Hand-over after the customer visit

The customer moulds in three-plate tools on presses of 200 to 350 t, and people still reach in for the mouldings and runners. He needs a five-axis, twin-arm traverse take-out robot that stands on the fixed platen. One arm takes the mouldings off the moving half, the other takes the runner from the same centre line, and both are set down beside the press.

- Load: 5 kg of tool and mouldings, centred within 60 mm of the tool's mounting face; 1 kg of runner.
- Reach for mouldings: 700 mm below the platen's top and 650 mm out from its mould face.
- Reach for runners: 650 mm below the top, and as close as 120 mm to the mould face.
- Set-down: 1,300 mm to the side of the press's centre line, with the mouldings turned from upright to flat.
- To cross the guard, the tool's centre must rise 100 mm above the platen's top. A crane limits everything to 1,500 mm above it.
- Time: 2.5 s with the mould open, 8 s for the whole cycle, three shifts.
- Mass: 300 kg at most.
- Platen: six M16 threads in two rows 304 mm apart, three to a row at 54 mm along the press's axis. Their middle is 200 mm behind the mould face.
- Tools fit ISO 9409-1-50-4-M6. The press talks EUROMAP 67. Supply is 230 V, 2.5 kVA, and air at 5 bar.
- The press's guard and stop button must stop the robot, and no arm may sink when power fails.
- The hall is warm, with pellet dust and release-agent mist.

We expect 400 a year at a mid-market price. We are an ordinary automation builder: machining, sheet metal, welding and assembly in house, with coaters, foundries, moulders, extruders, printers and catalogue suppliers within reach.

# The design

**A deep mould under a low crane**

I start with height. The carriage that guides an arm ends up with its upper guide about 670 mm above the platen. A one-piece arm reaching 700 mm below the platen is then 700 + 670 = 1,370 mm long from the tool's pivot. With the pivot raised to 100 mm, its top stands at 1,470 mm. That leaves 30 mm for tubes entering at the top, and their chain needs a bend radius of 75 mm. So the arms telescope.

Each has a middle stage, an extrusion of 100 x 40 mm and 810 mm long, and a hollow column of 54 x 30 mm and 766 mm. A toothed belt loops round two pulleys on the stage. One run is tied to the carriage and the other to the column, so the column travels twice as far as the stage. The product arm strokes 900 mm and the runner arm 950 mm. The highest point is the runner's cable chain with its arm fully up, at 1,363 mm.

**Two arms on one centre line**

Runner and mouldings hang near the same line, so the columns must too. On opposite faces of one beam they would stand about 410 mm apart across the press. I put both on the same face, on shared rails, where they lie within 4 mm of each other. The price is overlapping strokes. The controller keeps the arms apart, a sensor and vane watch the gap, and a damper stands between the carriages.

For the kick, the movement along the press, an endless belt for each arm would put four runs and their end pulleys on a beam 60 mm deep. Instead one open belt, 20 mm wide, stands on edge on top, and each carriage carries its own servo and walks along it. That adds about 2.4 kg of servo and reducer to each carriage. The traverse uses the same idea, with a 30 mm belt lying between its rails.

**Beams that must not twist**

Fully out, the arms and kick beam hang well to one side of the traverse beam. I estimate 33 kg for the loaded product arm, 21 kg for the runner arm and 30 kg for the kick beam. The twist is 9.81 x (33 x 0.925 + 21 x 0.813 + 30 x 0.53) = about 620 N m.

A closed steel tube of 200 x 100 x 8 mm turns about 0.25 mrad under that over its free 577 mm, or 0.2 mm at the arm. A three-sided channel of that size and wall has less than 1/200 of the torsional stiffness. Everything that travels weighs about 125 kg and droops the tube only 0.05 mm.

The free length is that short because the pedestal reaches out 900 mm under the beam. Held only over the foot, the beam would overhang 1,227 mm and droop nearly ten times as far. With the saddle fully out, some 1.9 kN m tips the foot about its edge. The three far M16 bolts, 332 mm away, take about 1.9 kN each from this, and the twist adds some 1.3 kN to the worst of them.

The kick beam is a tube of 120 x 60 x 6 mm. The slanted windows in its front wall lie near mid-height, where bending needs little metal. What they cost in twist, with the arms hanging in front, is still to be worked out. Both beams get welded pads of flat bar, milled afterwards, so the rails' straightness doesn't depend on the tube's.

**What each axis needs and gets**

All five servos turn at 3,000 rpm at full speed.

- Traverse: 750 W, 8:1, 224 mm a turn, 1.4 m/s. Belt force is 2.39 x 8 x 0.94 x 2π / 0.224 = 500 N, so 125 kg accelerates at 4 m/s² on rated torque. Full travel takes 1.5 / 1.4 + 1.4 / 4 = 1.4 s.
- Kicks: 400 W, 5:1, 120 mm a turn, 1.2 m/s and 310 N, or 9 m/s² for 33 kg.
- Lifts: 750 W, 5:1, 150 mm a turn, 1.5 m/s at the stage and 3 m/s at the tool. The stage belt gets 470 N continuously and 1,170 N at peak. I estimate 300 N of weight at the stage and 13 kg of moving mass as felt at the tool. Rising at 1 g then needs 300 + 2 x 13 x 9.8 = 555 N. The spring brake holds 3.2 x 5 x 2π / 0.15 = 670 N.
- Flip: a 40 mm cylinder at 5 bar pushes 628 N on a 15 mm lever, 9.4 N m before friction; I count on 8 to 9. The load's centre is 82 mm from the pivot, so lifting at 1 g asks 5 x 19.6 x 0.082 = 8.0 N m. This sets the lift's acceleration with a full tool.
- Jaws: a 20 mm cylinder works two scissor jaws, and a sensor tells a held runner from an empty grip.

With the servos no longer pushing, two hydraulic absorbers at each end of the traverse take 138 J against 122 J. A kick damper takes 26 J against 24 J, too close for an estimated mass. If the carriages meet head-on at full speed, the one between them gets 0.5 x 33 x 21 / 54 x 2.4² = 37 J and fails. All kick dampers must be larger, with strokes to suit. The product lift's dampers take 87 J against about 60 J. With the stage's damper alone, the doubling belt would have to stop about 10.5 kg of column and load from 3 m/s within 28 mm, with 1.7 kN on average. So at the lower end each column has a damper of its own against the stage. It is of the kick's type and takes 26 J against 24 J, half of the column's energy, so it must grow too.

**Making 400 a year**

The pedestal is welded from laser-cut plate, and its foot and top are faced afterwards. A casting over a metre long would need a large pattern and thicker walls. Carriages, lift heads and clamps are milled from 6061 plate, mostly in two set-ups. The columns' slides take 40 mm plate, because the heel for the damper is in one piece with the slide: screws there would be in shear. Covers, trays and brackets are bent sheet.

Stages and columns justify extrusion dies: 800 of each a year, with rail pads and a T-slot drawn into the stage. Toothed pulleys are sawn from toothed bar and turned. The two sloped beam caps are ABS mouldings with 1° of draft. Their screw holes are drilled later, so the tools need no slides.

Rails, blocks, servos, reducers, belts, chains, cylinders, valves and controls are bought. Wipers on the guide blocks are there against the dust; the idlers' 6001 bearings must still be specified with seals.

**Cables, building and service**

Mains, air and press signals enter at the fixed frame and cross one chain to the control box on the saddle. From there motor cables, sensor leads and air tubes run inside the kick beam and through a chain to each carriage. Only tubes and sensor leads go on over the arms and down the hollow columns.

The pedestal and beam are built first, then the saddle with its drive, the kick beam and the two carriages. Stages and columns are built up on the bench and slid in one after the other, and their end plates, pulleys and belts are then fitted in place. Wrist, gripper, chains and electrics follow, with hood and caps last. Once the hood and the electrics deck are off and its belt is unclamped, the traverse drive lifts out upward with its idlers, and each kick drive comes off from behind without stripping the arm.

**Against the brief**

- Load: to be tested. The lifts carry 5 kg and 1 kg on the sums above, but the wrist holds a full upright tool only up to about 1 g of lift acceleration, and the jaws' grip on a runner is still unproven.
- Mouldings: met, 777 mm down against 700 and 762 mm out against 650.
- Runners: met, 761 mm down against 650, at 120 mm from the mould face. The jaws can come as close as 98 mm, but only while the stage's lower belt clamp is above the platen, which it would otherwise graze.
- Set-down: met, 1,477 mm against 1,300 for the nearer of the two arms, with a 90° flip.
- Guard: met, 122 mm against 100 with the tool still upright. Crane: met, 1,363 mm against 1,500.
- Mould-open time: to be tested. Two lifts of 0.6 s, two short kicks of 0.2 s and 0.3 s to grip make about 1.9 s. A tool that weighs more than 3.2 kg empty takes 0.8 s to go down, which makes 2.1 s.
- Cycle: to be tested. I expect 6 to 6.5 s, and 0.2 s more with such a heavy tool.
- Mass: I estimate 250 kg, perhaps 280 with cabinet and pendant; to be weighed.
- Platen threads: met, six 18 mm holes at 54 x 304 mm. Tool face: met, four M6 on a 50 mm circle. Press socket: met, EUROMAP 67, 50 poles.
- Supply: the controller is rated at 230 V and 2.5 kVA. The motors total 3.05 kW but never all pull at once; the draw is to be tested. The 24 V supply adds 4.1 x 24 = 98 W and losses, so the controller must be limited to that much less. The cylinders are sized for 5 bar; the loss in the tubes is to be tested too.
- Stopping: guard and stop button each act on two channels. They order a quick stop, and 0.3 s later the contactors and brakes drop. To be tested on a press. Holding an arm at rest: met, 670 N against 300 N; how far it drops before the brake bites is to be tested.
- Three shifts, heat, dust and mist: to be tested. First the life of the saddle's blocks, belts and bearings must be worked out, and the open vents of control box and cabinet need filters.
- Price: not costed.

There are some weak spots. The twist puts 620 / 0.156 = 4 kN on each side of the saddle, mostly on the two blocks under the kick beam, and these will wear first. The lifts have no switch at their lower ends. A full-speed overrun there goes into the dampers of stage and column. How evenly they share it is to be tested. Until then the doubling belt, which alone holds the column up, and its pulley bearings must be renewed after an overrun. The wrist has little torque to spare: a quick stop from 3 m/s downward in 0.15 s is 2 g, asks 5 x 29.8 x 0.082 = 12 N m of an upright full tool and would tip it. So while the tool holds mouldings, the controller lets the arm go down only with the tool turned flat. The load then hangs straight under the pivot, and its lever is 0 instead of 82 mm. On the way up, a quick stop only presses the tool against its stop screw. Empty, the tool goes down into the mould upright. With the same lever, one of 3.2 kg asks 3.2 x 29.8 x 0.082 = 7.8 N m in a quick stop, just under the 8 I count on. The controller lowers a heavier one at no more than 1.4 m/s and stops it over the same 0.15 s, which asks 5 x 19.1 x 0.082 = 7.8 N m at most. Neither sum leaves a tenth to spare: before release the wrist's torque must be measured at the lowest air pressure, and a larger flip cylinder fitted if it falls short. The wrist's four mounting screws sit tight beside the column, and the control box has no door, so its lid or hood must come off.

design.py (build123d, millimetres) builds the pieces and their assembly, and ends with product, the parts list, where each made piece names the folder of its shop programs. Its other words: bodies: what moves as one, the first standing still; joins: how the copies of a body hold; joints: a tree, each at 0 in the pose drawn; stops: copies that meet at the end of a range; loops: pins that close a linkage; couples: gears, screws, belts and cables; cables: drawn only; order: each copy with the way it comes from, and how far; show: about six seconds of the product at work; stands: false if it is held, hung or bolted down; mounted: what a wall, door or bench holds; along: threaded on before the wire is fixed; slings: cloth or cord fast to two bodies; edge: stands at a table's edge; carries: the load of its use; yearly: how many are made in a year; spec: the ratings, loads, sizes and flows of such a product; drives: what moves each axis; tools: tool points with their payload. Part 1 of 5:

FILE: design.py
"""Five-axis, twin-arm traverse take-out robot for an injection moulding machine."""

import math
from collections import defaultdict, namedtuple

from build123d import *


# ---- Catalogue sizes
PITCH = {3: 0.5, 4: 0.7, 5: 0.8, 6: 1, 8: 1.25, 10: 1.5, 12: 1.75}
TAP_DRILL = {3: 2.5, 4: 3.3, 5: 4.2, 6: 5, 8: 6.8, 10: 8.5, 12: 10.2}
CLEAR = {3: 3.4, 4: 4.5, 5: 5.5, 6: 6.6, 8: 9, 10: 11, 12: 13.5, 16: 18}
COUNTERBORE = {4: 8.2, 5: 9.5, 6: 11, 8: 14}
BUTTON_HEAD = {3: 5.7, 4: 7.6, 5: 9.5, 6: 10.5, 8: 14}
HEX_HEAD = {5: (8, 3.5), 6: (10, 4)}  # across flats, height
CLINCH, STUD_L = {4: (5.4, 7.9), 5: (6.4, 8.7)}, 12  # self-clinching nuts: shank, body
E_CLIP = {4: (9, 0.7), 6: (12, 0.7), 8: (16, 1)}  # DIN 6799, by groove: outside, thickness
BEARING_BORE, BEARING_RING, BEARING_D, BEARING_W = 12, 17.1, 28, 8  # 6001
BEARING_PRESS = 0.02  # N7, and the outer rings go in with retaining compound
LEAD_IN, PRESS, SLIP, PIN_PLAY, DOWEL_FLOAT = 0.4, 0.03, 0.04, 0.3, 3
BUFFER_D, BUFFER_LONG, BUFFER_STUD, OVERRUN = 16, 30, 8, 3
Damper = namedtuple("Damper", "d length stroke joules")  # each takes its axis at full speed
KICK_DAMPER, LIFT_DAMPER = Damper(22, 19, 9, 26), Damper(34, 30, 14, 87)
RUNNER_DAMPER = Damper(28, 26, 12, 46)  # ends the rise of the lighter arm
ABSORBER, ABSORBER_BODY, ABSORBER_PITCH = Damper(20, 230, 50, 69), 160, 1.5  # hydraulic, two at each end of the traverse
SENSOR_D, SENSOR_L, SENSOR_GAP, FLAG_H, FLAG_LEAD = 12, 65, 2, 5, 7  # M12x1 barrel; a flag is a cam, a vane or the head of an M5 screw

Guide = namedtuple("Guide", "size rail_w rail_h screw grip height block_w block_l across along thread")
GUIDE_15 = Guide(15, 15, 15, 4, 9.7, 28, 34, 61, 26, 26, 5)  # HGH15 profile rail guide
GUIDE_20 = Guide(20, 20, 17.5, 5, 9, 30, 44, 77, 32, 36, 6)  # HGH20
GUIDE_25 = Guide(25, 23, 22, 6, 13, 36, 48, 84, 35, 35, 6)  # HGL25
RAIL_PITCH = 60
PAD_STOCK, PAD_T, PAD_SHOULDER, PAD_W = 10, 5, 3.5, {GUIDE_20: 25, GUIDE_25: 30}  # flat bar under the long rails; its stock takes up the tube's bow

Belt = namedtuple("Belt", "pitch back tooth groove tip_r cord clamp_l clamp_w screw")
HTD_5M = Belt(5, 1.7, 2.1, 3.2, 0.5, 0.57, 40, 46, 5)  # ISO 13050 H5M
HTD_8M = Belt(8, 2.2, 3.4, 5.2, 0.85, 0.69, 48, 58, 6)  # ISO 13050 H8M
FLANK_ANGLE, CLAMP_T, CLAMP_PLATE_T, JAW_T, JACK_SPAN, JACK_H = 8, 15, 4, 6, 16, 6

Flange = namedtuple("Flange", "size spigot circle shaft screw")
FLANGE_60 = Flange(60, 50, 70, 14, 5)  # 400 W servo face
FLANGE_80 = Flange(80, 70, 90, 19, 6)  # 750 W servo face
ROUND_70 = Flange(70, 52, 62, 16, 5)  # output face of a round planetary reducer of size 70, whose shaft ends 36 from it
SERVO_FLANGE_T, SERVO_SHAFT_L, REDUCER_THREAD, REDUCER_SPIGOT, HUB_D, PLUG_H = 8, 30, 14, 5, 42, 14
SERVO_PLUGS = (45, 12)  # power and encoder plug, from the motor's tail
Pulley = namedtuple("Pulley", "belt teeth width bore key screw")
TRAVERSE_PULLEY = Pulley(HTD_8M, 28, 34, 20, 6, 8)
KICK_PULLEY = Pulley(HTD_5M, 24, 24, 14, 5, 6)
LIFT_PULLEY = Pulley(HTD_5M, 30, 29, 16, 5, 6)
DOUBLING_PULLEY = Pulley(HTD_5M, 24, 26, BEARING_D, 0, 0)
PULLEY_RECESS, RIM_BORE, RIM_D, RIM_T, RIM_PRESS = 6, 31, 43, 2, 0.06  # the flanges of the doubling pulleys
WASHER = {6: (18, 1.6), 8: (24, 2)}  # ISO 7093
BEARING_WASHER, BEARING_FLOAT = (8.4, 16, 1.6), 0.1  # ISO 7089
Idler = namedtuple("Idler", "d width")
# The idlers run on the backs of belts with high-flex cord, which ask for 40 (5M) and 80 (8M) at least
KICK_IDLER, LIFT_IDLER, TRAVERSE_IDLER, IDLER_RIM, IDLER_LIP = Idler(50, 24), Idler(50, 29), Idler(80, 34), 1.5, 2
SHORT_POST, MIDDLE_POST, LONG_POST, POST_BORE = 18, 20, 50, 8.2  # seat to the middle of the belt
POST_FOOT, POST_SPIGOT_D, POST_SPIGOT_L = {SHORT_POST: 32, MIDDLE_POST: 32, LONG_POST: 48}, 14, 2
LONG_POST_FLATS = 24  # its foot lies along the belt's pull, and within the stage's edge

# ---- Pedestal: origin under the middle of the foot
FOOT_W, FOOT_L, FOOT_T = 200, 360, 20
PLATEN_BOLTS, PLATEN_FACE = [(x, y) for x in (-54, 0, 54) for y in (-152, 152)], 200  # M16, drilled to suit the press; the foot stands back from the platen's face
FOOT_CLAMPS, TOP_CLAMPS = ([(x, y) for x in (-72, 72) for y in ys] for ys in ((-100, 100), (-850, -340, 200)))  # hold the weldment for facing
PEDESTAL_W, PEDESTAL_H, SIDE_T, BELLY_T, TOP_W, TOP_T = 180, 285, 6, 4, 194, 15
PEDESTAL_NOSE, PEDESTAL_TAIL, PEDESTAL_WALL = -900, 222, 120
SIDE_TOP = PEDESTAL_H - TOP_T
SIDE_OUTLINE = [(174, FOOT_T), (174, 150, 300), (PEDESTAL_TAIL, SIDE_TOP), (PEDESTAL_NOSE, SIDE_TOP), (PEDESTAL_NOSE, 219, 40), (-298, 97, 20), (-174, FOOT_T)]
SIDE_SLOT = [(-359, 175, 4), (-359, 214, 4), (-451, 214, 4), (-451, 194, 4)]
BELLY_LINE = [(-340, SIDE_TOP), (-340, 122), (-870, 229), (-870, SIDE_TOP)]  # leaves the bay over the front bolts open for a torque wrench
BEAM_BOLT_ROWS = (-830, -500, -170, 160)  # M12
BEAM_BOLTS = [(x, y) for x in (-40, 40) for y in BEAM_BOLT_ROWS]
REGULATOR_AT, REGULATOR_SCREWS = (-200, 185), [(-38, 0), (38, 0)]  # on the far side

# ---- Traverse beam: origin on its top, over the middle of the foot
BEAM_W, BEAM_H, BEAM_WALL, BEAM_R, BEAM_FRONT, BEAM_REAR = 200, 100, 8, 12, -1690, 340
BEAM = Pos(0, 0, PEDESTAL_H + BEAM_H)
TRAVERSE_RANGE, SADDLE_Y = (-1145, 355), -262
TRAVERSE_GAUGE, TRAVERSE_RAIL_L, TRAVERSE_RAIL_Y = 156, 1960, -665
STOP_FACES, STOP_T, STOP_BASE_H, STOP_H = (-1637, 313), 20, 22, 56
ABSORBER_X, ABSORBER_Z, ABSORBER_BOSS = 42.5, 26, 13
STOP_SCREWS = [(-22, -STOP_T / 2), (22, -STOP_T / 2)]
TRAVERSE_TAKE_UP = 6  # at the root end: at the free end an idler comes close to the clamp in an overrun
TRAVERSE_BELT_ENDS = (STOP_FACES[0], STOP_FACES[1] - TRAVERSE_TAKE_UP)
CAM_X, CAM_W, CAM_T = 39, 26, 10  # off its cam, a sensor has three times its range free under it
ZONE_CAM_AT, ZONE_CAM_L = (CAM_X, -1145), 580  # lies under its sensor for as long as the arms are clear of the press
LIMIT_CAMS, LIMIT_CAM_L = [(-CAM_X, -1370), (-CAM_X, 204)], 70  # each lies under the limit sensor through the whole overrun
EYEBOLTS, TRANSPORT_LOCKS = [(-CAM_X, -1250), (-CAM_X, 60)], [(-CAM_X, SADDLE_Y + y) for y in (-175, 175)]  # M12, for craning only; two screws pen the saddle in
CAP_WALL, CAP_DRAFT, CAP_LAP, CAP_SCREW = 3, 1, 22, 10
CAP_PLAY, CAP_SEAT = 1.6, 0.5  # a side, for a coated tube that is 1% over size; the screwed wall lies close
TRAVERSE_CAP, KICK_CAP = (62, 118), (42, 88)  # length below and above
TRAVERSE_CAP_SCREWS, KICK_CAP_SCREWS = (-60, 60), (-27, 27)
FIXTURE_HOLES = [(0, y) for y in range(-1530, 200, 420)]  # hold the beam for milling, and hang it for painting
END_PLATE_T, TRAY_T = 3, 2
TRAVERSE_TRAY, TRAVERSE_TRAY_W, TRAVERSE_TRAY_Z = (-1630, -780), 140, -98.5
TRAVERSE_TRAY_SCREWS = [(y, -60) for y in range(-1600, -800, 197)]
BEAM_EARTH_AT = (-40, -50)  # inside the cabinet

# ---- Switch cabinet on the beam's far side: origin in the middle of its back; x runs along the beam, y up and z outward
CABINET_AT, CABINET_L, CABINET_H, CABINET_D, CABINET_T, CABINET_LIP, CABINET_COVER_T = (100, -123), 460, 230, 135, 2, 20, 1.5
CABINET_SCREWS, CABINET_COVER_SCREWS = ([(x, y) for x in (-200, 200) for y in ys] for ys in ((45, 85), (-103, 103)))
DIN_RAIL_AT, DIN_RAIL_L = (-40, -10), 320  # EN 60715 top hat, 35 x 7.5
DinUnit = namedtuple("DinUnit", "places width across height")
DIN_UNITS = {"Mains terminal block": DinUnit([-115], 40, 46, 45), "Breaker": DinUnit([-72], 36, 85, 78), "Contactor": DinUnit([-26, 22], 45, 77, 100),
             "Stop safety relay": DinUnit([60], 22.5, 100, 121), "Guard safety relay": DinUnit([84], 22.5, 100, 121), "Power supply": DinUnit([122], 40, 125, 121)}
FILTER_AT, FILTER_SIZE, CABINET_EARTH_AT, COVER_EARTH_AT = (180, -15), (36, 58, 40), (-190, 25), (-165, 75)
GLANDS = {"power": (-18, 10, -12), "control": (44, 10, 0), "press": (-95, 11, 12), "pendant": (125, 8, 24)}  # place, cable, and its lane in the traverse chain
PANEL_THREAD, SOCKET_DEPTH = 20, 14  # M20x1.5, of glands and round sockets
MAINS_INLET_AT, PENDANT_SOCKET_AT, PRESS_SOCKET_AT = (-155, 30), (195, 100), (-172, 96)  # in the floor
PRESS_SOCKET_WINDOW, PRESS_SOCKET_SCREWS = (74, 42), [(x, y) for x in (-46, 46) for y in (-21, 21)]  # EUROMAP 67, 50 poles
HOLDERS, HOLDER_W, HOLDER_GAP, HOLDER_H, HOLDER_LIP, HOLDER_T, HOLDER_SCREWS = [(-105, -85), (135, 25)], 80, 48, 70, 30, 2, [(-25, 58), (25, 58)]  # pendant, lead
PENDANT_SIZE, LEAD_RADIUS, LEAD_TURNS = (250, 165, 42), 105, 5

# ---- Saddle and control box: origin on top of the saddle, over the beam's middle
SADDLE_T, SADDLE_RIGHT, REGISTER = 20, 106, 5.5
SADDLE_TOP = PAD_T + GUIDE_25.height + SADDLE_T
BOX = BEAM * Pos(0, SADDLE_Y, SADDLE_TOP)
BOX_LEFT, BOX_RIGHT, BOX_HALF, BOX_SEAM, BOX_TOP, BOX_T, LID_R = -110, 275, 165, 290, 360, 1.5, 45
BOX_IN = BOX_HALF - BOX_T
SADDLE_BLOCKS = [(x, y) for x in (-TRAVERSE_GAUGE / 2, TRAVERSE_GAUGE / 2) for y in (-120, 120)]
BOX_SIDE_SCREWS, BOX_END_SCREWS = [(0, -12)], [(-27, -12)]
STRIP_L, STRIP_H, STRIP_T, STRIP_SCREWS = 300, 40, 4, [(-110, -10), (110, -10)]
BOX_MIDDLE = (BOX_LEFT + BOX_RIGHT) / 2
VENT_W, BOX_VENT_PITCH, SIDE_VENT_PITCH, ARM_VENT_PITCH, VENT_RISE = 5, 16, 14.5, 15, 22
LAMP_AT, LAMP_LENS_Z, LAMP_SCREWS = (94, 0), 135, [(-24, 0), (24, 0)]
DRIVE_Y, DRIVE_PLATE_T, TRAVERSE_RISE = -28, 15, 105
DRIVE_Z = CLAMP_T + HTD_8M.back + TRAVERSE_RISE - SADDLE_TOP
DRIVE_FEET, DRIVE_FOOT_H = (-112, 112), 20
STRIKER_ROWS, STRIKER_SIZE, STRIKER_SCREWS, STRIKER_GRIP = (-10, 100), (20, 30, 25), [(0, -7.5), (0, 7.5)], 16  # meet the shock absorbers
STRIKERS = [(side * ABSORBER_X, y) for y in STRIKER_ROWS for side in (-1, 1)]
FLOOR_T, FLOOR_LEFT, FLOOR_RIGHT, DECK_Z, DECK_T = 3, 84, 268, 160, 2
FLOOR_SCREWS, DECK_SCREWS = [(95, -85), (95, 25), (95, 75)], [(254, -70), (254, 142)]
PILLARS = [(-90, 66), (-35, -140), (70, 74), (66, -85)]
TRAVERSE_SENSORS = [(-48, 74), (48, 45)]  # limits, zone
MANIFOLD_AT, MANIFOLD_SCREWS, VALVE_PITCH = (-68, 2), [(0, -45), (0, 45)], 13
AIR_INLET, SILENCERS, PLUGGED_PORTS = (41.5, 20), [(41.5, -2), (41.5, -22)], ((0, 1), (1, 1), (2, -1), (3, -1))
EJECTORS, EJECTOR_SCREWS = [(BOX_LEFT, -71), (BOX_LEFT, -104)], [(62, 0), (74, 0)]
DECK = BOX * Pos(0, 0, DECK_Z + DECK_T)
CONTROLLER_SIZE, CONTROLLER_AT, CONTROLLER_PLUG_PITCH = (300, 227, 120), (52, 38), (32, 50)
CONTROLLER_SCREWS = [(x, y) for x in (-143, 143) for y in (-90, 90)]
BOX_RAIL_AT, BOX_RAIL_L, BOX_TERMINALS, EARTH_AT = (228, -43), 70, DinUnit([0], 40, 46, 45), (257, 0)
BOARD_SIZE, BOARD_AT, STANDOFF_H, HEADER_H = (190, 72, 1.6), (170, -116), 8, 11
BOARD_SCREWS = [(x, y) for x in (-90, -30, 30, 90) for y in (-31, 31)]
BOARD_PLUGS = [(68, 26), (0, 26), (-60, 26)]  # 24 V, controller, press
DECK_WINDOW, DECK_WINDOW_SIZE, WINDOW_MIDDLE_ROW = (224, 72), (38, 154, 5), 79
RESISTOR_AT, RESISTOR_SIZE = (-30, -112), (40, 116, 20)  # in the front lane, by the vents and away from all cables
HOOD_EARTH_AT, LID_EARTH_AT = (254, 230), (254, 11)

# ---- Kick beam: origin on the rail seats, at the beam's middle height, over the traverse beam
KICK_H, KICK_D, KICK_WALL, KICK_R, KICK_TIP, KICK_ROOT, KICK_Y = 120, 60, 6, 8, -1174, 104, 96
KICK = BOX * Pos(0, KICK_Y, KICK_H / 2 - REGISTER)
KICK_BACK = PAD_T + KICK_D
KICK_MIDDLE = KICK_BACK - KICK_D / 2
KICK_GAUGE, KICK_RAIL_L, KICK_RAIL_X = 85, 1000, -610
KICK_BOLTS = [(x, KICK_MIDDLE) for x in (-24, 2, 28, 78)]  # M10
KICK_DOWELS = [(x, KICK_MIDDLE) for x in (-78, 50)]  # take the beam's swing when the traverse brakes
WINDOW, WINDOW_X, WINDOW_PITCH, WINDOWS = [(-38, -25, 4), (11, -25, 4), (38, 25, 4), (-11, 25, 4)], -962, 90, 9
PORTHOLES, PORTHOLE_D, PORTHOLE_SCREW = (-1052, -150), 22, 20
KICK_FLAGS, KICK_EYEBOLT = [x - PORTHOLE_SCREW for x in PORTHOLES], (-1060, 38)  # the third M12 thread for craning
KICK_STOP_X, KICK_STOP_L, KICK_STOP_H, KICK_STOP_T, KICK_STOP_GRIP, KICK_STOP_SCREWS = -1114, 37, 48, 15, 14, [(-8, -18), (-24, 0)]
KICK_BELT_Y, KICK_BELT_Z, KICK_BELT_W, KICK_ANCHORS = 6, 76, 20, (-1128, -83)
ANCHOR_BASE_T, ANCHOR_H, ANCHOR_TRAVEL, ANCHOR_SLOTS, ANCHOR_JACK = 14, 40, 8, [(-10, 42), (10, 42)], (29, 7)
ANCHOR_BACK, ANCHOR_WALL, KICK_JAW_SCREWS = 50, 16, [(-11, 33), (11, 33)]
ANCHOR_WASHER = (6.4, 12, 1.6)  # ISO 7089, bridges the slot
LUG_X, LUG_T, LUG_SCREWS = -48, 14, [(0, 18), (0, 42)]
KICK_TRAY, KICK_TRAY_W = (-1145, -115), 93
KICK_TRAY_SCREWS = [(x, -38) for x in range(-1110, -140, 240)]
CABLE_PORTS, PORT_SIZE = (-730, -500), (108, 28, 12)

# ---- Cable chains: 35 thick, 25 pitch. A loop is measured from its fixed end: straight, bend, rise to the moving end, and where that lies.
CHAIN_T, CHAIN_PITCH, CHAIN_WALL, CHAIN_SCREW = 35, 25, 1.5, 12
Loop = namedtuple("Loop", "width straight radius sweep rise end")
TRAVERSE_CHAIN_AT = (190, -890)
TRAVERSE_LOOP = Loop(76, 230, 78, 178.7, SADDLE_TOP + FLOOR_T - TRAVERSE_TRAY_Z, -505)
KICK_CHAIN_Y, KICK_CHAIN_RISE = 112, 209.5

# ---- Kick carriages: origin on the front of the plate, behind the column, at the kick beam's middle height; x runs toward the lift drive
PLATE_T, PLATE_IN, PLATE_OUT, PLATE_WAIST, PLATE_BOTTOM, PLATE_TOP = 15, -45, 170, 167, -68, 192
PLATE_BACK = PLATE_T + GUIDE_20.height
ROOT_BUFFER = (KICK_Y - PLATE_BACK + PLATE_T / 2, -9)  # in the saddle's edge, in line with the runner carriage's plate
KICK_BLOCKS = [(x, z) for x in (-5, 117) for z in (-KICK_GAUGE / 2, KICK_GAUGE / 2)]
PLATE_SHOULDER = 176
LIFT_X, LIFT_Z, LIFT_BELT_W = 130, 130, 25
HEAD_WEB, HEAD_GRIP, HEAD_SCREWS = 10, 22, [(-42, 18), (42, 18), (-31, -33), (31, -33)]  # the lift head brings reducer and idlers out to the belt
KICK_DRIVE_X, KICK_RISE, SHELF_W, SHELF_D, SHELF_T = 24, 35, 124, 107, 12
KICK_DRIVE_Y = PLATE_BACK + KICK_BELT_Y + KICK_RISE
SHELF_TOP = KICK_BELT_Z + SHORT_POST + SHELF_T
SHELF_EAR, SHELF_SCREWS = (20, 12, 16), [(-52, -9), (52, -9)]  # from behind: the kick drive comes off without stripping the arm
LIFT_SENSOR, SENSOR_LEAD = (67, 150), (159, -45)
GAP_SENSOR, VANE_REACH, VANE_Y, VANE_W, VANE_T = (-34, 150), 31, -3, 30, 2  # the runner carriage's vane covers it before the carriages meet
VANE_SCREWS = [(PLATE_T / 2, GAP_SENSOR[1] + z) for z in (-8, 8)]
COVER_T, COVER_IN, COVER_OUT, COVER_FRONT, COVER_TOP = 1.2, 88, 172, -87, 189
COVER_SCREWS = [(116, PLATE_T / 2), (147, PLATE_T / 2)]
TIE_Z, TIE_FOOT_T, TIE_CLAMP_Y = 31, 20, -119  # the tie holds one run of the doubling belt still
TIE_FOOT, TIE_SCREWS, TIE_COVER_SCREWS = (94, 126), [(118, -12), (118, 12)], [(100, -15), (100, 15)]
BRACKET_T, OUTRIGGER_TOP, OUTRIGGER_REAR, UPRIGHT_TOP, GUARD_W, GUARD_SLOT_PITCH = 2, 251, 187, 357, 38, 25
OUTRIGGER_LIP, OUTRIGGER_FLOOR, OUTRIGGER_SCREWS = 20, 28, [(PLATE_T / 2, 181), (PLATE_T / 2, 235)]
ARM_CHAIN_Z, KICK_CHAIN_END, GUARD_SLOT_Z, TUBE_RUN_Z = 246, 132, 260, 206  # the arm chain ends low in its guard, and still rolls when the lift damper is spent

# ---- Middle stages: origin on the back face at the lower end, behind the column
STAGE_IN, STAGE_OUT, STAGE_D, STAGE_L, STAGE_WALL, STAGE_PAD, STAGE_Z = -25, 75, 40, 810, 3.5, 9, -146
LIFT_RAIL_L, LIFT_RAIL_Z = 780, 392
STAGE_SCREWS = [(-19, -6), (-19, -34), (69, -6), (44, -34)]
CAP_PLATE_T, LIFT_TAKE_UP, STAGE_BUFFER = 10, 10, (45, 36)
DOUBLING_X, DOUBLING_Z, DOUBLING_W = 61, (30, 780), 20
SLOT_W, SLOT_H, SLOT_LIP, NUT_REACH = 17, 12.5, 4, 25
GUARD_IN, GUARD_OUT, GUARD_FRONT, GUARD_BACK = 39, 91, -126, -68
GUARD_FRONT_SCREW, GUARD_SIDE_SCREW = 53, -80

# ---- Columns: origin in the middle of the lower end
COLUMN_W, COLUMN_D, COLUMN_L, COLUMN_Z, COLUMN_SIDE, COLUMN_BACK, COLUMN_FACE = 54, 30, 766, -43, 9, 6, 4
SLIDE_T, SLIDE_BOTTOM, COLUMN_BLOCKS, SLIDE_SCREWS = 10, 515, (585, 725), [(0, 527), (0, 640), (0, 672)]
SLIDE_DOWELS = [(0, 545), (0, 752)]  # keep the column plumb when it pulls a moulding off its core
HEEL_X, HEEL_TOP, HEEL_DAMPER = (13, 34), 543, (24, 13)  # on the slide, beside the stage's rail; its damper's place is across, and out from the stage
TUBE_SLOTS, TUBE_SLOT_L, TUBE_SLOT_W = (46, 637), 64, 22
COLUMN_SCREWS = [(x, y) for x in (-22.5, 22.5) for y in (-9, 9)]
COLUMN_CLAMP_Y, COLUMN_CLAMP_Z, COLUMN_CLAMP_SCREWS = 5.5, 693, (-29, 29)
BRACKET_Z, BRACKET_H, BRACKET_FRONT, BRACKET_CHAIN_Z = 591, 180, -106, 700
BRACKET_SCREWS = [(0, 620), (0, 740)]
SHOE_T, SHOE_FRONT, SHOE_BUFFER, TOOL_PLUG, MOUNT_T = 12, 30, (0, 50), (21, -6), 16
MOUNT_SCREWS = [(x, y) for x in (-6, 6) for y in (-24, 24)]
SHOE_DOWELS, SHOE_DOWEL_D, SHOE_DOWEL_L = [(-22.5, 0), (22.5, 0)], 4, 24  # through the shoe, into column and mount

# ---- Flip wrist: origin on the cylinder's axis, at the top of the fork
WRIST_W, WRIST_CYLINDER_W, WRIST_CYLINDER_L, WRIST_TIES = 48, 54, 85, [(x, y) for x in (-19, 19) for y in (-19, 19)]  # ISO 21287, bore 40
CRANK, FLIP_Z, LINK_L, LINK_T, FORK_GAP, FORK_WEB = 15, -76, 30, 8, 26, 12  # the crank pin stands CRANK beside and under the flip pin
FLIP_ROD_Z = FLIP_Z - CRANK + LINK_L
LINK_BUSH_D = 10  # H7 seats for ISO 3547 wrapped bushes
TOOL_FACE, TOOL_T, TOOL_W, EAR_PLAY = 22, 10, 62, 0.2
TOOL_CIRCLE, TOOL_PILOT, TOOL_PILOT_DEPTH, TOOL_PIN = 50, 31.5, 6, 6.01  # ISO 9409-1-50-4-M6: bolt circle, H7 recess and H7 pin hole
FLIP_STOPS, STOP_SEAT, FLIP_SPARE = ((18, -50), (16, -18)), -19, 2.5  # the piston has stroke to spare beyond each stop screw
FLIP_CLEVIS, GRIP_CLEVIS = (16, 16, 8, 18, LINK_T + 0.2, 10), (28, 19, 5, 23, 12.4, 16)  # width, across, under and over the pin, gap, throat
FITTINGS, FITTING_Z, FITTING_T, FITTING_SCREWS = [(-12, -49 - 20 * k) for k in range(4)], 28, 4, [(-22, -SHOE_T / 2), (-13, -SHOE_T / 2)]
REED_SWITCHES, REED_D, REED_L = [(-9, 28), (9, 58)], 4, 24  # in the barrel's grooves, over the piston at each end of the flip
CYLINDER_CAP, TIE_GRIP, WRIST_DROP = 14, 90, SHOE_T + MOUNT_T + WRIST_CYLINDER_L

# ---- Sprue gripper: origin on the cylinder's axis, at the top of the head
GRIPPER_W, GRIPPER_NECK = 30, 21
GRIPPER_CYLINDER_W, GRIPPER_CYLINDER_L, GRIPPER_TIES = 36, 70, [(x, y) for x in (-11, 11) for y in (-11, 11)]  # the face of ISO 21287, bore 20
SERRATIONS, SERRATION_PITCH, SERRATION_R, SERRATION_DEPTH = 7, 3, 2.5, 0.45
HEAD_L, JAW_Z, JAW_L, JAW_LEAF, JAW_OPEN, JAW_PIN_OPEN, GRIP_STROKE = 70, -62, 42, 6, 18, 24, 10
GRIP_SWITCH = (0, -7)  # sees the steel clevis 1 away, and loses it when the jaws shut on nothing: 0.7 further than on a 3 mm sprue
FLIP_SHOULDER, GRIP_SHOULDER = FLIP_ROD_Z + FLIP_CLEVIS[3], JAW_Z + JAW_PIN_OPEN + GRIP_CLEVIS[3]


class Drive:
    """A servo, its reducer and an omega belt loop. The frame lies on the reducer's face: z along the shaft, y away from the belt's span."""

    def __init__(self, name, body, frame, flange, motor_l, reducer_l, face, ratio, pulley, idler, plate_t, post, rise, belt_w, plugs=0):
        self.name, self.body, self.frame, self.flange, self.ratio = name, body, frame, flange, ratio
        self.motor_l, self.reducer_l, self.face = motor_l, reducer_l, face
        self.pulley, self.idler, self.plate_t, self.post, self.rise, self.belt_w = pulley, idler, plate_t, post, rise, belt_w
        self.belt_z = plate_t + post
        self.shoulder = self.belt_z - pulley.width / 2
        self.washer_z = self.shoulder + pulley.width - PULLEY_RECESS
        self.spread = tip_radius(pulley) + pulley.belt.back + idler.d / 2
        self.idlers = [(side * self.spread, idler.d / 2 - rise) for side in (-1, 1)]
        self.bolts, self.face_bolts = square(flange.circle / math.sqrt(2)), square(face.circle / math.sqrt(2))
        self.motor = frame * Pos(0, 0, -reducer_l) * Rot(0, 0, plugs)


class Arm:
    """A kick carriage with its telescopic arm. hand is -1 where the pieces are mirrored; headroom is how far the tool can still rise."""

    def __init__(self, name, number, hand, x, kick_range, stroke, headroom, guide, blocks, chain_w, chain_straight, kick_chain):
        self.name, self.number, self.hand, self.kick_range, self.guide = name, number, hand, kick_range, guide
        self.lift_range, self.blocks = ((headroom - stroke) / 2, headroom / 2), blocks
        self.flag = shifted([LIFT_SENSOR], (0, -STAGE_Z - headroom / 2))
        self.carriage = KICK * Pos(x, -PLATE_BACK, 0)
        self.kick_sensor = (hand * (KICK_FLAGS[number - 1] - x - kick_range[number - 1]) - FLAG_LEAD, 0)  # on its flag from the end of the range until the damper is spent
        self.sensors = [self.kick_sensor, LIFT_SENSOR] + [GAP_SENSOR] * (hand < 0)
        self.head_t = guide.height + STAGE_D / 2 - SHORT_POST
        self.stage = self.carriage * Pos(0, -guide.height, STAGE_Z)
        self.column_y = -STAGE_D - guide.height - SLIDE_T - COLUMN_D / 2
        self.column = self.stage * Pos(0, self.column_y, COLUMN_Z)
        self.front = self.column_y - guide.height + BRACKET_FRONT
        self.chain_y = self.front + 2 * BRACKET_T + chain_w / 2
        across = PLATE_OUT + COLUMN_W / 2 - CHAIN_T
        self.loop = Loop(chain_w, chain_straight, across / 2, 180, across, STAGE_Z + COLUMN_Z + BRACKET_CHAIN_Z - ARM_CHAIN_Z)
        self.chain = self.carriage * frame((hand * (PLATE_OUT - CHAIN_T / 2), self.chain_y, ARM_CHAIN_Z), (0, -hand, 0), (0, 0, 1))
        fixed, straight, sweep = kick_chain
        self.kick_loop = Loop(70, straight, 92, sweep, KICK_CHAIN_RISE, KICK_CHAIN_END + hand * (x - fixed))
        self.kick_chain = KICK * frame((fixed, KICK_CHAIN_Y, 0), (0, -hand, 0), (hand, 0, 0))
        body = f"{name} carriage"
        shelf = self.carriage * frame((hand * KICK_DRIVE_X, KICK_DRIVE_Y, SHELF_TOP), (0, 0, -1), (-1, 0, 0))
        self.kick = Drive(f"{name} kick", body, shelf, FLANGE_60, 108, 100, FLANGE_60, 5, KICK_PULLEY, KICK_IDLER, SHELF_T, SHORT_POST, KICK_RISE, KICK_BELT_W)
        head = self.carriage * frame((hand * LIFT_X, HEAD_WEB - self.head_t, LIFT_Z), (0, -1, 0), (0, 0, -hand))
        rise = LIFT_X - STAGE_OUT - CLAMP_T - HTD_5M.back
        self.lift = Drive(f"{name} lift", body, head, FLANGE_80, 140, 78, ROUND_70, 5, LIFT_PULLEY, LIFT_IDLER, HEAD_WEB, SHORT_POST, rise, LIFT_BELT_W, 180)

    def on(self, way, level, spots):
        """Places on a face of a handed piece."""
        flip = lambda v: (self.hand * v.X, v.Y, v.Z)
        return [frame(flip(p.position), flip(p.z_axis.direction)) for p in on(way, level, spots)]


# ---- Places
WAYS = {"+x": (1, 0, 0), "-x": (-1, 0, 0), "+y": (0, 1, 0), "-y": (0, -1, 0), "+z": (0, 0, 1), "-z": (0, 0, -1)}
STANDING, HANGING = (Align.CENTER, Align.CENTER, Align.MIN), (Align.CENTER, Align.CENTER, Align.MAX)
CUT = Mode.SUBTRACT


def frame(origin, z, x=None):
    z = WAYS.get(z, z)
    return Plane(origin, WAYS.get(x, x) or ((0, 1, 0) if abs(z[0]) > 0.5 else (1, 0, 0)), z).location


def on(way, level, spots):
    """Places on the face that looks this way at that level; spots are in the other two axes."""
    k = "xyz".index(way[1])
    return [frame((*spot[:k], level, *spot[k:]), way) for spot in spots]


def square(a, b=None, about=((0, 0),)):
    return [(x + i * a / 2, y + j * (b or a) / 2) for x, y in about for i in (-1, 1) for j in (-1, 1)]


def shifted(spots, by):
    return [(a + by[0], b + by[1]) for a, b in spots]


def rail_holes(length, middle=0):
    count = int((length - 30) // RAIL_PITCH) + 1
    return [middle + (k - (count - 1) / 2) * RAIL_PITCH for k in range(count)]


def block_grip(guide):
    """The metal under the head of a 12 mm screw whose tip stays 0.5 off the floor of the block's thread."""
    return 12.5 - guide.thread


def clamp_screws(belt):
    return square(belt.clamp_l - 16, belt.clamp_w - 2 * belt.screw)


def tip_radius(pulley):
    return round(pulley.teeth * pulley.belt.pitch / math.tau - pulley.belt.cord, 2)


def cam_screws(length):
    """They lie beside the sensor's track."""
    return [(-6, y) for y in (10 - length / 2, *[0] * (length > 300), length / 2 - 10)]


def limit_cam_screws():
    return [(x - across, y + along) for x, y in LIMIT_CAMS for across, along in cam_screws(LIMIT_CAM_L)]


def din_screws(length):
    return [(side * (length / 2 - 8), 0) for side in (-1, 1)]


def can_screws(size):
    return [(0, side * (size[1] / 2 + 6)) for side in (-1, 1)]


def chain_screws(loop, moving):
    """The two screws of a chain's end link, along and across the chain."""
    return [(moving * loop.end + CHAIN_SCREW, side * (loop.width / 2 - 12)) for side in (-1, 1)]


TRAVERSE = Drive("traverse", "saddle", BOX * frame((MIDDLE_POST + DRIVE_PLATE_T, DRIVE_Y, DRIVE_Z), "-x", "-y"),
                 FLANGE_80, 110, 95, FLANGE_80, 8, TRAVERSE_PULLEY, TRAVERSE_IDLER, DRIVE_PLATE_T, MIDDLE_POST, TRAVERSE_RISE, belt_w=30)
PRODUCT = Arm("product", 1, hand=-1, x=-663, kick_range=(-262, 253), stroke=900, headroom=0, guide=GUIDE_20, blocks=(-90, 132),
              chain_w=50, chain_straight=493, kick_chain=(-830, 185, 160))
RUNNER = Arm("runner", 2, hand=1, x=-505, kick_range=(-308, 207), stroke=950, headroom=100, guide=GUIDE_15, blocks=(0, 155),
             chain_w=40, chain_straight=468, kick_chain=(-410, 190, 150))
ARMS = (PRODUCT, RUNNER)
DRIVES = (TRAVERSE, PRODUCT.kick, RUNNER.kick, PRODUCT.lift, RUNNER.lift)
TRAVERSE_CHAIN = BEAM * frame((*TRAVERSE_CHAIN_AT, TRAVERSE_TRAY_Z + CHAIN_T / 2), "-x", "-y")
TRAVERSE_RAILS = [BEAM * frame((side * TRAVERSE_GAUGE / 2, TRAVERSE_RAIL_Y, PAD_T), "+z", (0, side, 0)) for side in (-1, 1)]
KICK_RAILS = [KICK * frame((KICK_RAIL_X, 0, side * KICK_GAUGE / 2), "-y", (-side, 0, 0)) for side in (-1, 1)]
CABINET = BEAM * frame((BEAM_W / 2, *CABINET_AT), "+x")
CABINET_FRONT = CABINET * Pos(0, 0, CABINET_D + CABINET_COVER_T)
RESISTOR, BOX_RAIL = (DECK * Pos(*at) * Rot(0, 0, 90) for at in (RESISTOR_AT, BOX_RAIL_AT))
WRIST = PRODUCT.column * Pos(0, 0, -WRIST_DROP)
FLIP = WRIST * Pos(-CRANK, 0, FLIP_Z)
GRIPPER = RUNNER.column * Pos(0, 0, -SHOE_T - MOUNT_T - GRIPPER_NECK - GRIPPER_CYLINDER_L)

# The fourteen wheels that run on posts: ten idlers and four doubling pulleys
Wheel = namedtuple("Wheel", "name body seat post")
WHEELS = [Wheel(f"{d.name} idler {k + 1}", d.body, d.frame * Pos(*spot, d.plate_t), d.post) for d in DRIVES for k, spot in enumerate(d.idlers)]
WHEELS += [Wheel(f"{a.name} doubling pulley {k + 1}", f"{a.name} stage", a.stage * frame((a.hand * DOUBLING_X, -STAGE_D, z), "-y"), LONG_POST)
           for a in ARMS for k, z in enumerate(DOUBLING_Z)]


# ---- Features
def outline(corners):
    """A face through corners (x, y) or (x, y, radius)."""
    points, ends, edges = [Vector(*c[:2]) for c in corners], [], []
    for k, corner in enumerate(corners):
        here = points[k]
        back, ahead = (points[k - 1] - here).normalized(), (points[(k + 1) % len(points)] - here).normalized()
        radius, half = corner[2] if len(corner) > 2 else 0, math.radians(back.get_angle(ahead)) / 2
        reach = radius / math.tan(half)
        ends.append((here + back * reach, here + ahead * reach))
        if radius:
            edges.append(Edge.make_three_point_arc(ends[-1][0], here + (back + ahead).normalized() * (radius / math.sin(half) - radius), ends[-1][1]))
    edges += [Edge.make_line(ends[k - 1][1], ends[k][0]) for k in range(len(ends)) if (ends[k - 1][1] - ends[k][0]).length > 1e-6]
    face = Face(Wire(edges))
    return face if face.normal_at().Z > 0 else -face


def folded(line, t, radius=None):
    """The section of a sheet that lies to the left of the line, with its bend radii."""
    points, radius = [Vector(*p) for p in line], radius or t
    left = [Vector(0, 0, 1).cross((b - a).normalized()) for a, b in zip(points, points[1:])]
    near, far = [], []
    for point, a, b in zip(points, left[:1] + left, left + left[-1:]):
        turn, other = a.cross(b).Z, point + (a + b) * (t / (1 + a.dot(b)))
        near.append((point.X, point.Y, abs(turn) > 1e-6 and radius + t * (turn > 0)))
        far.append((other.X, other.Y, abs(turn) > 1e-6 and radius + t * (turn < 0)))
    return outline(near + far[::-1])


def across_y(y):
    """The sketch plane at y with x to the right and z up; it extrudes toward -y."""
    return Plane.XZ.offset(-y)


def flange(start, end, out, up, height, t):
    """Bends a leg up from the sheet's edge start to end, which lies on the outside of the bend."""
    run = Vector(end) - Vector(start)
    plane = Plane(start, out, Vector(out).cross(Vector(up)))
    extrude(plane * folded([(-1, 0), (2 * t, 0), (2 * t, height)], t), run.length, run.normalized())


def block(x0, x1, y0, y1, z0, z1, mode=Mode.ADD):
    with Locations((x0, y0, z0)):
        Box(x1 - x0, y1 - y0, z1 - z0, align=Align.MIN, mode=mode)


def boss(places, d, height):
    with Locations(*places):
        Cylinder(d / 2, height, align=STANDING)


def drill(places, d, depth):
    with Locations(*places):
        Cylinder(d / 2, depth, align=HANGING, mode=CUT)


def tap_blind(places, m, depth):
    drill(places, m, depth)
    drill(places, TAP_DRILL[m], depth + 2 * PITCH[m])


def counterbore(places, m, through, depth=None):
    drill(places, CLEAR[m], through)
    drill(places, COUNTERBORE[m], depth or m + 0.5)


def dowel_seats(places, d, depth):
    """A reamed hole for the first dowel of a pair, and for the second a slot that points at it."""
    hole, slot = places
    drill([hole], d, depth)
    with BuildSketch(Plane(slot.position, hole.position - slot.position, slot.z_axis.direction)) as seat:
        SlotCenterToCenter(DOWEL_FLOAT, d + SLIP)
    extrude(seat.sketch, -depth, mode=CUT)


def turned(profile, mode=Mode.ADD):
    """Revolves (radius, z) corners about z."""
    revolve(Plane.XZ * outline(profile), Axis.Z, mode=mode)


def hexagon(place, across_flats, height):
    corner = across_flats / math.sqrt(3)
    extrude(place * outline([(corner * math.cos(k * math.pi / 3), corner * math.sin(k * math.pi / 3)) for k in range(6)]), height)


def vent(a, b, width=VENT_W):
    """A slot in the current sketch, from centre a to centre b."""
    SlotCenterPoint(((a[0] + b[0]) / 2, (a[1] + b[1]) / 2), b, width)


def tooth_grooves(place, belt, length):
    """A row of grooves for the belt's teeth, along the place's x."""
    with BuildSketch(Plane(place)) as grooves:
        with GridLocations(belt.pitch, 0, belt.clamp_l // belt.pitch, 1):
            SlotCenterToCenter(length, belt.groove, rotation=90)
    extrude(grooves.sketch, -belt.tooth - 0.1, mode=CUT)


def spigot_bores(drive):
    bore = drive.face.spigot / 2
    turned([(0, 0), (bore + LEAD_IN, 0), (bore, LEAD_IN), (bore, drive.plate_t), (0, drive.plate_t)], CUT)
    drill(on("+z", drive.plate_t, drive.idlers), POST_SPIGOT_D, POST_SPIGOT_L + 0.2)


def drive_seat(drive):
    """The spigot bores, bolt holes and idler post threads of a drive, in its frame."""
    spigot_bores(drive)
    counterbore(on("+z", drive.plate_t, drive.face_bolts), drive.face.screw, drive.plate_t)
    drill(on("+z", drive.plate_t, drive.idlers), 8, drive.plate_t)


def handed(arm):
    if arm.hand < 0:
        mirror(about=Plane.YZ, mode=Mode.REPLACE)


# ---- Pedestal
def make_pedestal_foot():
    with BuildPart() as foot:
        with BuildSketch():
            RectangleRounded(FOOT_W, FOOT_L, 5)
            RectangleRounded(120, 190, 20, mode=CUT)
            with Locations(*PLATEN_BOLTS):
                Circle(CLEAR[16] / 2, mode=CUT)
        extrude(amount=FOOT_T)
        drill(on("-z", 0, FOOT_CLAMPS), CLEAR[6], FOOT_T)
    return foot.part


def make_pedestal_side(far):
    with BuildPart() as side:
        with BuildSketch(Plane.YZ):
            add(outline(SIDE_OUTLINE))
            add(outline(SIDE_SLOT), mode=CUT)
        extrude(amount=SIDE_T / 2, both=True)
        if far:
            drill(on("+x", SIDE_T / 2, shifted(REGULATOR_SCREWS, REGULATOR_AT)), 5, SIDE_T)
    return side.part


def make_pedestal_belly():
    with BuildPart() as belly:
        with BuildSketch(Plane.YZ):
            add(folded(BELLY_LINE, BELLY_T, 6))
        extrude(amount=PEDESTAL_W / 2 - SIDE_T, both=True)
    return belly.part


def make_pedestal_wall():
    with BuildPart() as wall:
        with BuildSketch(Plane.XZ):
            Rectangle(PEDESTAL_W - 2 * SIDE_T, SIDE_TOP - FOOT_T)
        extrude(amount=SIDE_T)
    return wall.part


def make_pedestal_top():
    with BuildPart() as top:
        with BuildSketch():
            with Locations((0, (PEDESTAL_NOSE + PEDESTAL_TAIL) / 2)):
                RectangleRounded(TOP_W, PEDESTAL_TAIL - PEDESTAL_NOSE, 4)
            with Locations(*[(0, (a + b) / 2) for a, b in zip(BEAM_BOLT_ROWS, BEAM_BOLT_ROWS[1:])]):
                RectangleRounded(124, 270, 20, mode=CUT)
        extrude(amount=-TOP_T)
        drill(on("+z", 0, BEAM_BOLTS), 12, TOP_T)
        drill(on("+z", 0, TOP_CLAMPS), CLEAR[6], TOP_T)
    return top.part


# ---- Traverse beam
def traverse_rail_screws():
    return [(side * TRAVERSE_GAUGE / 2, y) for side in (-1, 1) for y in rail_holes(TRAVERSE_RAIL_L, TRAVERSE_RAIL_Y)]


def traverse_stop_screws():
    return [(x, face + side * y) for side, face in zip((1, -1), STOP_FACES) for x, y in STOP_SCREWS]


def traverse_cap_screws():
    return [(x, BEAM_FRONT + CAP_LAP - CAP_SCREW) for x in TRAVERSE_CAP_SCREWS]


def make_traverse_beam():
    with BuildPart() as beam:
        with BuildSketch(across_y(BEAM_REAR)):
            with Locations((0, -BEAM_H / 2)):
                RectangleRounded(BEAM_W, BEAM_H, BEAM_R)
                RectangleRounded(BEAM_W - 2 * BEAM_WALL, BEAM_H - 2 * BEAM_WALL, BEAM_R - BEAM_WALL, mode=CUT)
        extrude(amount=BEAM_REAR - BEAM_FRONT)
        drill(on("+z", 0, traverse_rail_screws()), 6, BEAM_WALL)
        drill(on("+z", 0, traverse_stop_screws()), 8, BEAM_WALL)
        drill(on("+z", 0, limit_cam_screws() + shifted(cam_screws(ZONE_CAM_L), ZONE_CAM_AT) + traverse_cap_screws()), 5, BEAM_WALL)
        drill(on("+z", 0, EYEBOLTS + TRANSPORT_LOCKS), 12, BEAM_WALL)
        drill(on("+z", 0, BEAM_BOLTS), 22, BEAM_WALL)  # the way in for the bolts below
        drill(on("+z", 0, FIXTURE_HOLES), CLEAR[6], BEAM_H)
        drill(on("-z", -BEAM_H, BEAM_BOLTS), CLEAR[12], BEAM_WALL)
        drill(on("+x", BEAM_W / 2, TRAVERSE_TRAY_SCREWS + shifted(CABINET_SCREWS, CABINET_AT)), 5, BEAM_WALL)
        drill(on("+x", BEAM_W / 2, [BEAM_EARTH_AT]), 4, BEAM_WALL)
    return beam.part


def make_rail_pad(guide, length):
    """In its rail's frame. Seat and shoulder are milled, and the threads cut on into the tube, after welding."""
    side, inner = guide.rail_w / 2, PAD_W[guide] - guide.rail_w / 2
    with BuildPart() as pad:
        with BuildSketch(Plane.YZ):
            add(outline([(-side, -PAD_T), (inner, -PAD_T), (inner, PAD_SHOULDER), (side, PAD_SHOULDER), (side, 0), (-side, 0)]))
        extrude(amount=length / 2, both=True)
        drill(on("+z", 0, [(x, 0) for x in rail_holes(length)]), guide.screw, PAD_T)
    return pad.part


def make_cam(length):
    with BuildPart() as cam:
        with BuildSketch():
            RectangleRounded(CAM_W, length, 3)
        extrude(amount=CAM_T)
        drill(on("+z", CAM_T, cam_screws(length)), CLEAR[5], CAM_T)
    return cam.part


def make_beam_end_plate():
    with BuildPart() as plate:
        with BuildSketch(Plane.XZ):
            RectangleRounded(BEAM_W - BEAM_WALL, BEAM_H - BEAM_WALL, BEAM_R - BEAM_WALL / 2)
        extrude(amount=-END_PLATE_T)
    return plate.part


def cap_form(width, height, corner, lengths, inset):
    """The outside (inset 0) or the room (inset one wall) of a sloped cap: its mouth is z = 0 and y is up."""
    grow = CAP_WALL + CAP_PLAY - inset
    slope = Vector(0, lengths[0] - lengths[1], height + 2 * CAP_WALL).normalized()
    with BuildPart() as form:
        with BuildSketch():
            Rectangle(width + 2 * grow, height + 2 * grow)
        extrude(amount=lengths[1] + 10, taper=CAP_DRAFT)
        split(bisect_by=Plane((0, 0, sum(lengths) / 2), z_dir=slope).offset(-inset), keep=Keep.BOTTOM)
        fillet(form.edges().filter_by(Axis.X).sort_by(Axis.Z)[-1], corner + 13 - inset)
        fillet([e for e in form.edges().filter_by(Axis.X) if e.center().Y < 0 and e.center().Z > 1], corner + 6 - inset)
        fillet([e for k in (0, -1) for e in form.faces().sort_by(Axis.X)[k].edges() if e.center().Z > 1], corner + CAP_WALL - 1 - inset)
    return form.part


def make_traverse_cap():
    with BuildPart() as cap:
        add(cap_form(BEAM_W, BEAM_H, BEAM_R, TRAVERSE_CAP, 0))
        add(cap_form(BEAM_W, BEAM_H, BEAM_R, TRAVERSE_CAP, CAP_WALL), mode=CUT)
        drill(on("+y", BEAM_H / 2 + 5, [(x, CAP_SCREW) for x in TRAVERSE_CAP_SCREWS]), CLEAR[5], 6)
    return cap.part


def make_traverse_stop():
    inner, outer, top = ABSORBER_X - ABSORBER_BOSS, ABSORBER_X + ABSORBER_BOSS + 1, ABSORBER_Z + ABSORBER_BOSS + 1
    with BuildPart() as stop:
        with BuildSketch(Plane.XZ):  # a boss beside each rail holds a shock absorber
            half = [(outer, 0), (outer, top, ABSORBER_BOSS), (inner, top, ABSORBER_BOSS), (inner, STOP_BASE_H), (11, STOP_BASE_H), (11, STOP_H, 3)]
            add(outline(half + [(-c[0], *c[1:]) for c in half[::-1]]))
        extrude(amount=STOP_T)
        counterbore(on("+z", STOP_BASE_H, STOP_SCREWS), 8, STOP_BASE_H)
        drill(on("+y", 0, [(-JACK_SPAN / 2, JACK_H), (JACK_SPAN / 2, JACK_H)]), CLEAR[6], STOP_T)
        drill(absorber_seats("+y", 0), ABSORBER.d, STOP_T)
    return stop.part


def absorber_seats(way, level):
    return on(way, level, [(-ABSORBER_X, ABSORBER_Z), (ABSORBER_X, ABSORBER_Z)])


def make_traverse_tray():
    with BuildPart() as tray:
        with BuildSketch(across_y(TRAVERSE_TRAY[1])):
            floor = TRAVERSE_TRAY_Z - TRAY_T
            add(folded([(0, floor + 52), (0, floor), (TRAVERSE_TRAY_W, floor), (TRAVERSE_TRAY_W, floor + 22)], TRAY_T))
        extrude(amount=TRAVERSE_TRAY[1] - TRAVERSE_TRAY[0])
        drill(on("+x", TRAY_T, TRAVERSE_TRAY_SCREWS), CLEAR[6], TRAY_T)
        x, y = TRAVERSE_CHAIN_AT
        drill(on("-z", floor, [(x - BEAM_W / 2 + across, y - along) for along, across in chain_screws(TRAVERSE_LOOP, 0)]), CLEAR[5], TRAY_T)
    return tray.part


# ---- Switch cabinet
def in_floor(spots, inside=False):
    return on("+y", CABINET_T - CABINET_H / 2, spots) if inside else on("-y", -CABINET_H / 2, spots)


def gland_spots():
    return [(x, TRAVERSE_CHAIN_AT[0] + lane - BEAM_W / 2) for x, _, lane in GLANDS.values()]


def cabinet_threads():
    return shifted(din_screws(DIN_RAIL_L), DIN_RAIL_AT), shifted(can_screws(FILTER_SIZE), FILTER_AT)

def holder_screws():
    return [spot for at in HOLDERS for spot in shifted(HOLDER_SCREWS, at)]


def make_cabinet():
    half = [(CABINET_H / 2, 0), (CABINET_H / 2, CABINET_D), (CABINET_H / 2 - CABINET_LIP, CABINET_D)]
    with BuildPart() as cabinet:
        with BuildSketch(Plane.YZ):
            add(folded([(-y, z) for y, z in half[::-1]] + half, CABINET_T))
        extrude(amount=CABINET_L / 2, both=True)
        with BuildSketch(across_y(-CABINET_H / 2)):
            with Locations(PRESS_SOCKET_AT):
                RectangleRounded(*PRESS_SOCKET_WINDOW, 2)
            for k in range(8):
                vent((k * BOX_VENT_PITCH, 20), (k * BOX_VENT_PITCH, 55))
        extrude(amount=-CABINET_T, mode=CUT)
        drill(on("-z", 0, CABINET_SCREWS), CLEAR[6], CABINET_T)
        drill(on("-z", 0, [(BEAM_EARTH_AT[0] - CABINET_AT[0], BEAM_EARTH_AT[1] - CABINET_AT[1])]), 20, CABINET_T)
        drill(on("-z", 0, sum(cabinet_threads(), [])) + on("+z", CABINET_D, CABINET_COVER_SCREWS), CLINCH[4][0], CABINET_T)
        drill(on("-z", 0, [CABINET_EARTH_AT]), 4, CABINET_T)
        drill(in_floor(shifted(PRESS_SOCKET_SCREWS, PRESS_SOCKET_AT)), CLINCH[4][0], CABINET_T)
        drill(in_floor([*gland_spots(), MAINS_INLET_AT, PENDANT_SOCKET_AT]), PANEL_THREAD + 0.4, CABINET_T)
    return cabinet.part


def make_cabinet_cover():
    end, front = CABINET_L / 2 + 2 * CABINET_COVER_T, CABINET_D + CABINET_COVER_T
    with BuildPart() as cover:
        with BuildSketch(Plane.XZ):
            add(folded([(end, 1), (end, front), (-end, front), (-end, 1)], CABINET_COVER_T))
        extrude(amount=CABINET_H / 2, both=True)
        with BuildSketch(Plane.YZ.offset(end)):
            for k in range(5):
                vent((60, 25 + k * BOX_VENT_PITCH), (60 + VENT_RISE, 25 + VENT_RISE + k * BOX_VENT_PITCH))
        extrude(amount=-CABINET_COVER_T, mode=CUT)
        drill(on("+z", front, CABINET_COVER_SCREWS), CLEAR[5], CABINET_COVER_T)
        drill(on("+z", front, holder_screws()), CLINCH[4][0], CABINET_COVER_T)
        drill(on("+z", front, [COVER_EARTH_AT]), 4, CABINET_COVER_T)
    return cover.part


def make_pendant_holder():
    """An open cradle whose floor is y = 0. One takes the pendant and one its coiled lead while they are not at the operator's side."""
    front = HOLDER_GAP + 2 * HOLDER_T
    with BuildPart() as holder:
        with BuildSketch(Plane.YZ):
            add(folded([(HOLDER_LIP, front), (-HOLDER_T, front), (-HOLDER_T, 0), (HOLDER_H, 0)], HOLDER_T))
        extrude(amount=HOLDER_W / 2, both=True)
        drill(on("-z", 0, HOLDER_SCREWS), CLEAR[4], HOLDER_T)
    return holder.part


# ---- Belt ends and wheels
def make_belt_clamp(belt):
    """The belt runs along x on top; two jack screws pull at the -x end."""
    with BuildPart() as clamp:
        Box(belt.clamp_l, belt.clamp_w, CLAMP_T, align=STANDING)
        tooth_grooves(Pos(0, 0, CLAMP_T), belt, LIFT_BELT_W if belt is HTD_5M else TRAVERSE.belt_w - 1)
        drill(on("+z", CLAMP_T, clamp_screws(belt)), belt.screw, CLAMP_T)
        tap_blind(on("-x", -belt.clamp_l / 2, [(-JACK_SPAN / 2, JACK_H), (JACK_SPAN / 2, JACK_H)]), 6, 18)
    return clamp.part


def make_clamp_plate(belt):
    with BuildPart() as plate:
        with BuildSketch():
            RectangleRounded(belt.clamp_l, belt.clamp_w + 4, 3)
        extrude(amount=CLAMP_PLATE_T)
        drill(on("+z", CLAMP_PLATE_T, clamp_screws(belt)), CLEAR[belt.screw], CLAMP_PLATE_T)
    return plate.part


def pulley_section(pulley):
    """The section of extruded pulley bar, ISO 13050 H: a round root, flared flanks, and tips rounded for the root fillets of the belt's teeth."""
    belt, tip, flank = pulley.belt, tip_radius(pulley), math.radians(FLANK_ANGLE)
    apex = belt.groove / 2 * (1 - 1 / math.sin(flank)) - belt.tooth - 0.1
    mouth = (0.2 - apex) * math.tan(flank)
    with BuildSketch() as section:
        Circle(tip)
        with PolarLocations(tip, pulley.teeth, start_angle=180 / pulley.teeth):
            add(outline([(apex, 0, belt.groove / 2), (0.2, -mouth), (0.2, mouth)]), mode=CUT)
        fillet([v for v in section.vertices() if Vector(v).length > tip - 0.01 and abs(v.Y) > 0.01], belt.tip_r)
    return section.sketch


def make_drive_pulley(pulley):
    bore, recess, floor = pulley.bore / 2, WASHER[pulley.screw][0] / 2 + 2, pulley.width - PULLEY_RECESS
    with BuildPart() as wheel:
        extrude(pulley_section(pulley), pulley.width)
        turned([(0, 0), (bore + LEAD_IN, 0), (bore, LEAD_IN), (bore, floor), (recess, floor), (recess, pulley.width), (0, pulley.width)], CUT)
        block(0, keyway_depth(pulley), -pulley.key / 2, pulley.key / 2, 0, floor, CUT)
    return wheel.part


def keyway_depth(pulley):
    return pulley.bore / 2 + {5: 2.3, 6: 2.8}[pulley.key]  # DIN 6885


def bearing_bore(width):
    """The seat of two bearings side by side, with a lip under them; z = 0 is the middle of the belt."""
    seat, half = (BEARING_D - BEARING_PRESS) / 2, width / 2
    return [(seat + LEAD_IN, half), (seat, half - LEAD_IN), (seat, -BEARING_W), (12.5, -BEARING_W), (12.5, -half)]


def flange_seat(end):
    seat, half = (RIM_BORE + RIM_PRESS) / 2, DOUBLING_PULLEY.width / 2
    return [(seat - LEAD_IN, end * half), (seat, end * (half - LEAD_IN)), (seat, end * (half - RIM_T))]


def make_doubling_pulley():
    half = DOUBLING_PULLEY.width / 2
    with BuildPart() as wheel:
        extrude(pulley_section(DOUBLING_PULLEY), half, both=True)
        turned([(0, half), *bearing_bore(2 * half), (0, -half)], CUT)
        for end in (-1, 1):
            turned([*flange_seat(end), (RIM_D / 2, end * (half - RIM_T)), (RIM_D / 2, end * half)], CUT)
    return wheel.part


def make_pulley_flange():
    with BuildPart() as ring:
        turned([(RIM_BORE / 2, 0), (RIM_D / 2, 0), (RIM_D / 2, RIM_T), (RIM_BORE / 2, RIM_T)])
    return ring.part


def idler_hollow(idler):
    """Room for the post's foot, from the idler's face inward."""
    hollow = POST_FOOT[SHORT_POST] / 2 + 1.5
    return [(hollow, -idler.width / 2), (hollow, -BEARING_W - 2.5), (12.5, -BEARING_W - 2.5)]


def make_idler(idler):
    tread, rim, half = idler.d / 2, idler.d / 2 + IDLER_LIP, idler.width / 2
    with BuildPart() as wheel:
        turned([*bearing_bore(idler.width)[:-1], *idler_hollow(idler)[::-1], (rim, -half), (rim, IDLER_RIM - half), (tread, IDLER_RIM - half),
                (tread, half - IDLER_RIM), (rim, half - IDLER_RIM), (rim, half)])
    return wheel.part


def post_profile(reach):
    """From the tip down. The journal ends just beyond the outer bearing: the screw's preload goes into the post, and its washer only retains the inner rings."""
    journal, tip, foot = (BEARING_BORE - 0.01) / 2, reach + BEARING_W + BEARING_FLOAT, reach - (19 if reach == LONG_POST else 12)
    return [(journal - LEAD_IN, tip), (journal, tip - LEAD_IN), (journal, reach - BEARING_W), (8, reach - BEARING_W), (8, foot), (POST_FOOT[reach] / 2, foot), (POST_FOOT[reach] / 2, 0)]


def post_spigot():
    """From the foot down: it takes the belt's side pull on an idler."""
    spigot = (POST_SPIGOT_D - SLIP) / 2
    return [(spigot, 0), (spigot, LEAD_IN - POST_SPIGOT_L), (spigot - LEAD_IN, -POST_SPIGOT_L)]


def make_post(reach):
    profile = post_profile(reach) + post_spigot() * (reach != LONG_POST)
    with BuildPart() as post:
        turned([(POST_BORE / 2, profile[0][1]), *profile, (POST_BORE / 2, profile[-1][1])])
        if reach == LONG_POST:
            Box(LONG_POST_FLATS, 2 * POST_FOOT[reach], profile[0][1], align=STANDING, mode=Mode.INTERSECT)
    return post.part


# ---- Saddle and control box
def saddle_block_screws():
    return square(GUIDE_25.across, GUIDE_25.along, SADDLE_BLOCKS)


def drive_plate_screws():
    return [(MIDDLE_POST + DRIVE_PLATE_T / 2, DRIVE_Y + y) for y in DRIVE_FEET]


def striker_screws():
    return [spot for at in STRIKERS for spot in shifted(STRIKER_SCREWS, at)]


def valve_screws():
    return shifted(MANIFOLD_SCREWS, MANIFOLD_AT) + [spot for at in EJECTORS for spot in shifted(EJECTOR_SCREWS, at)]
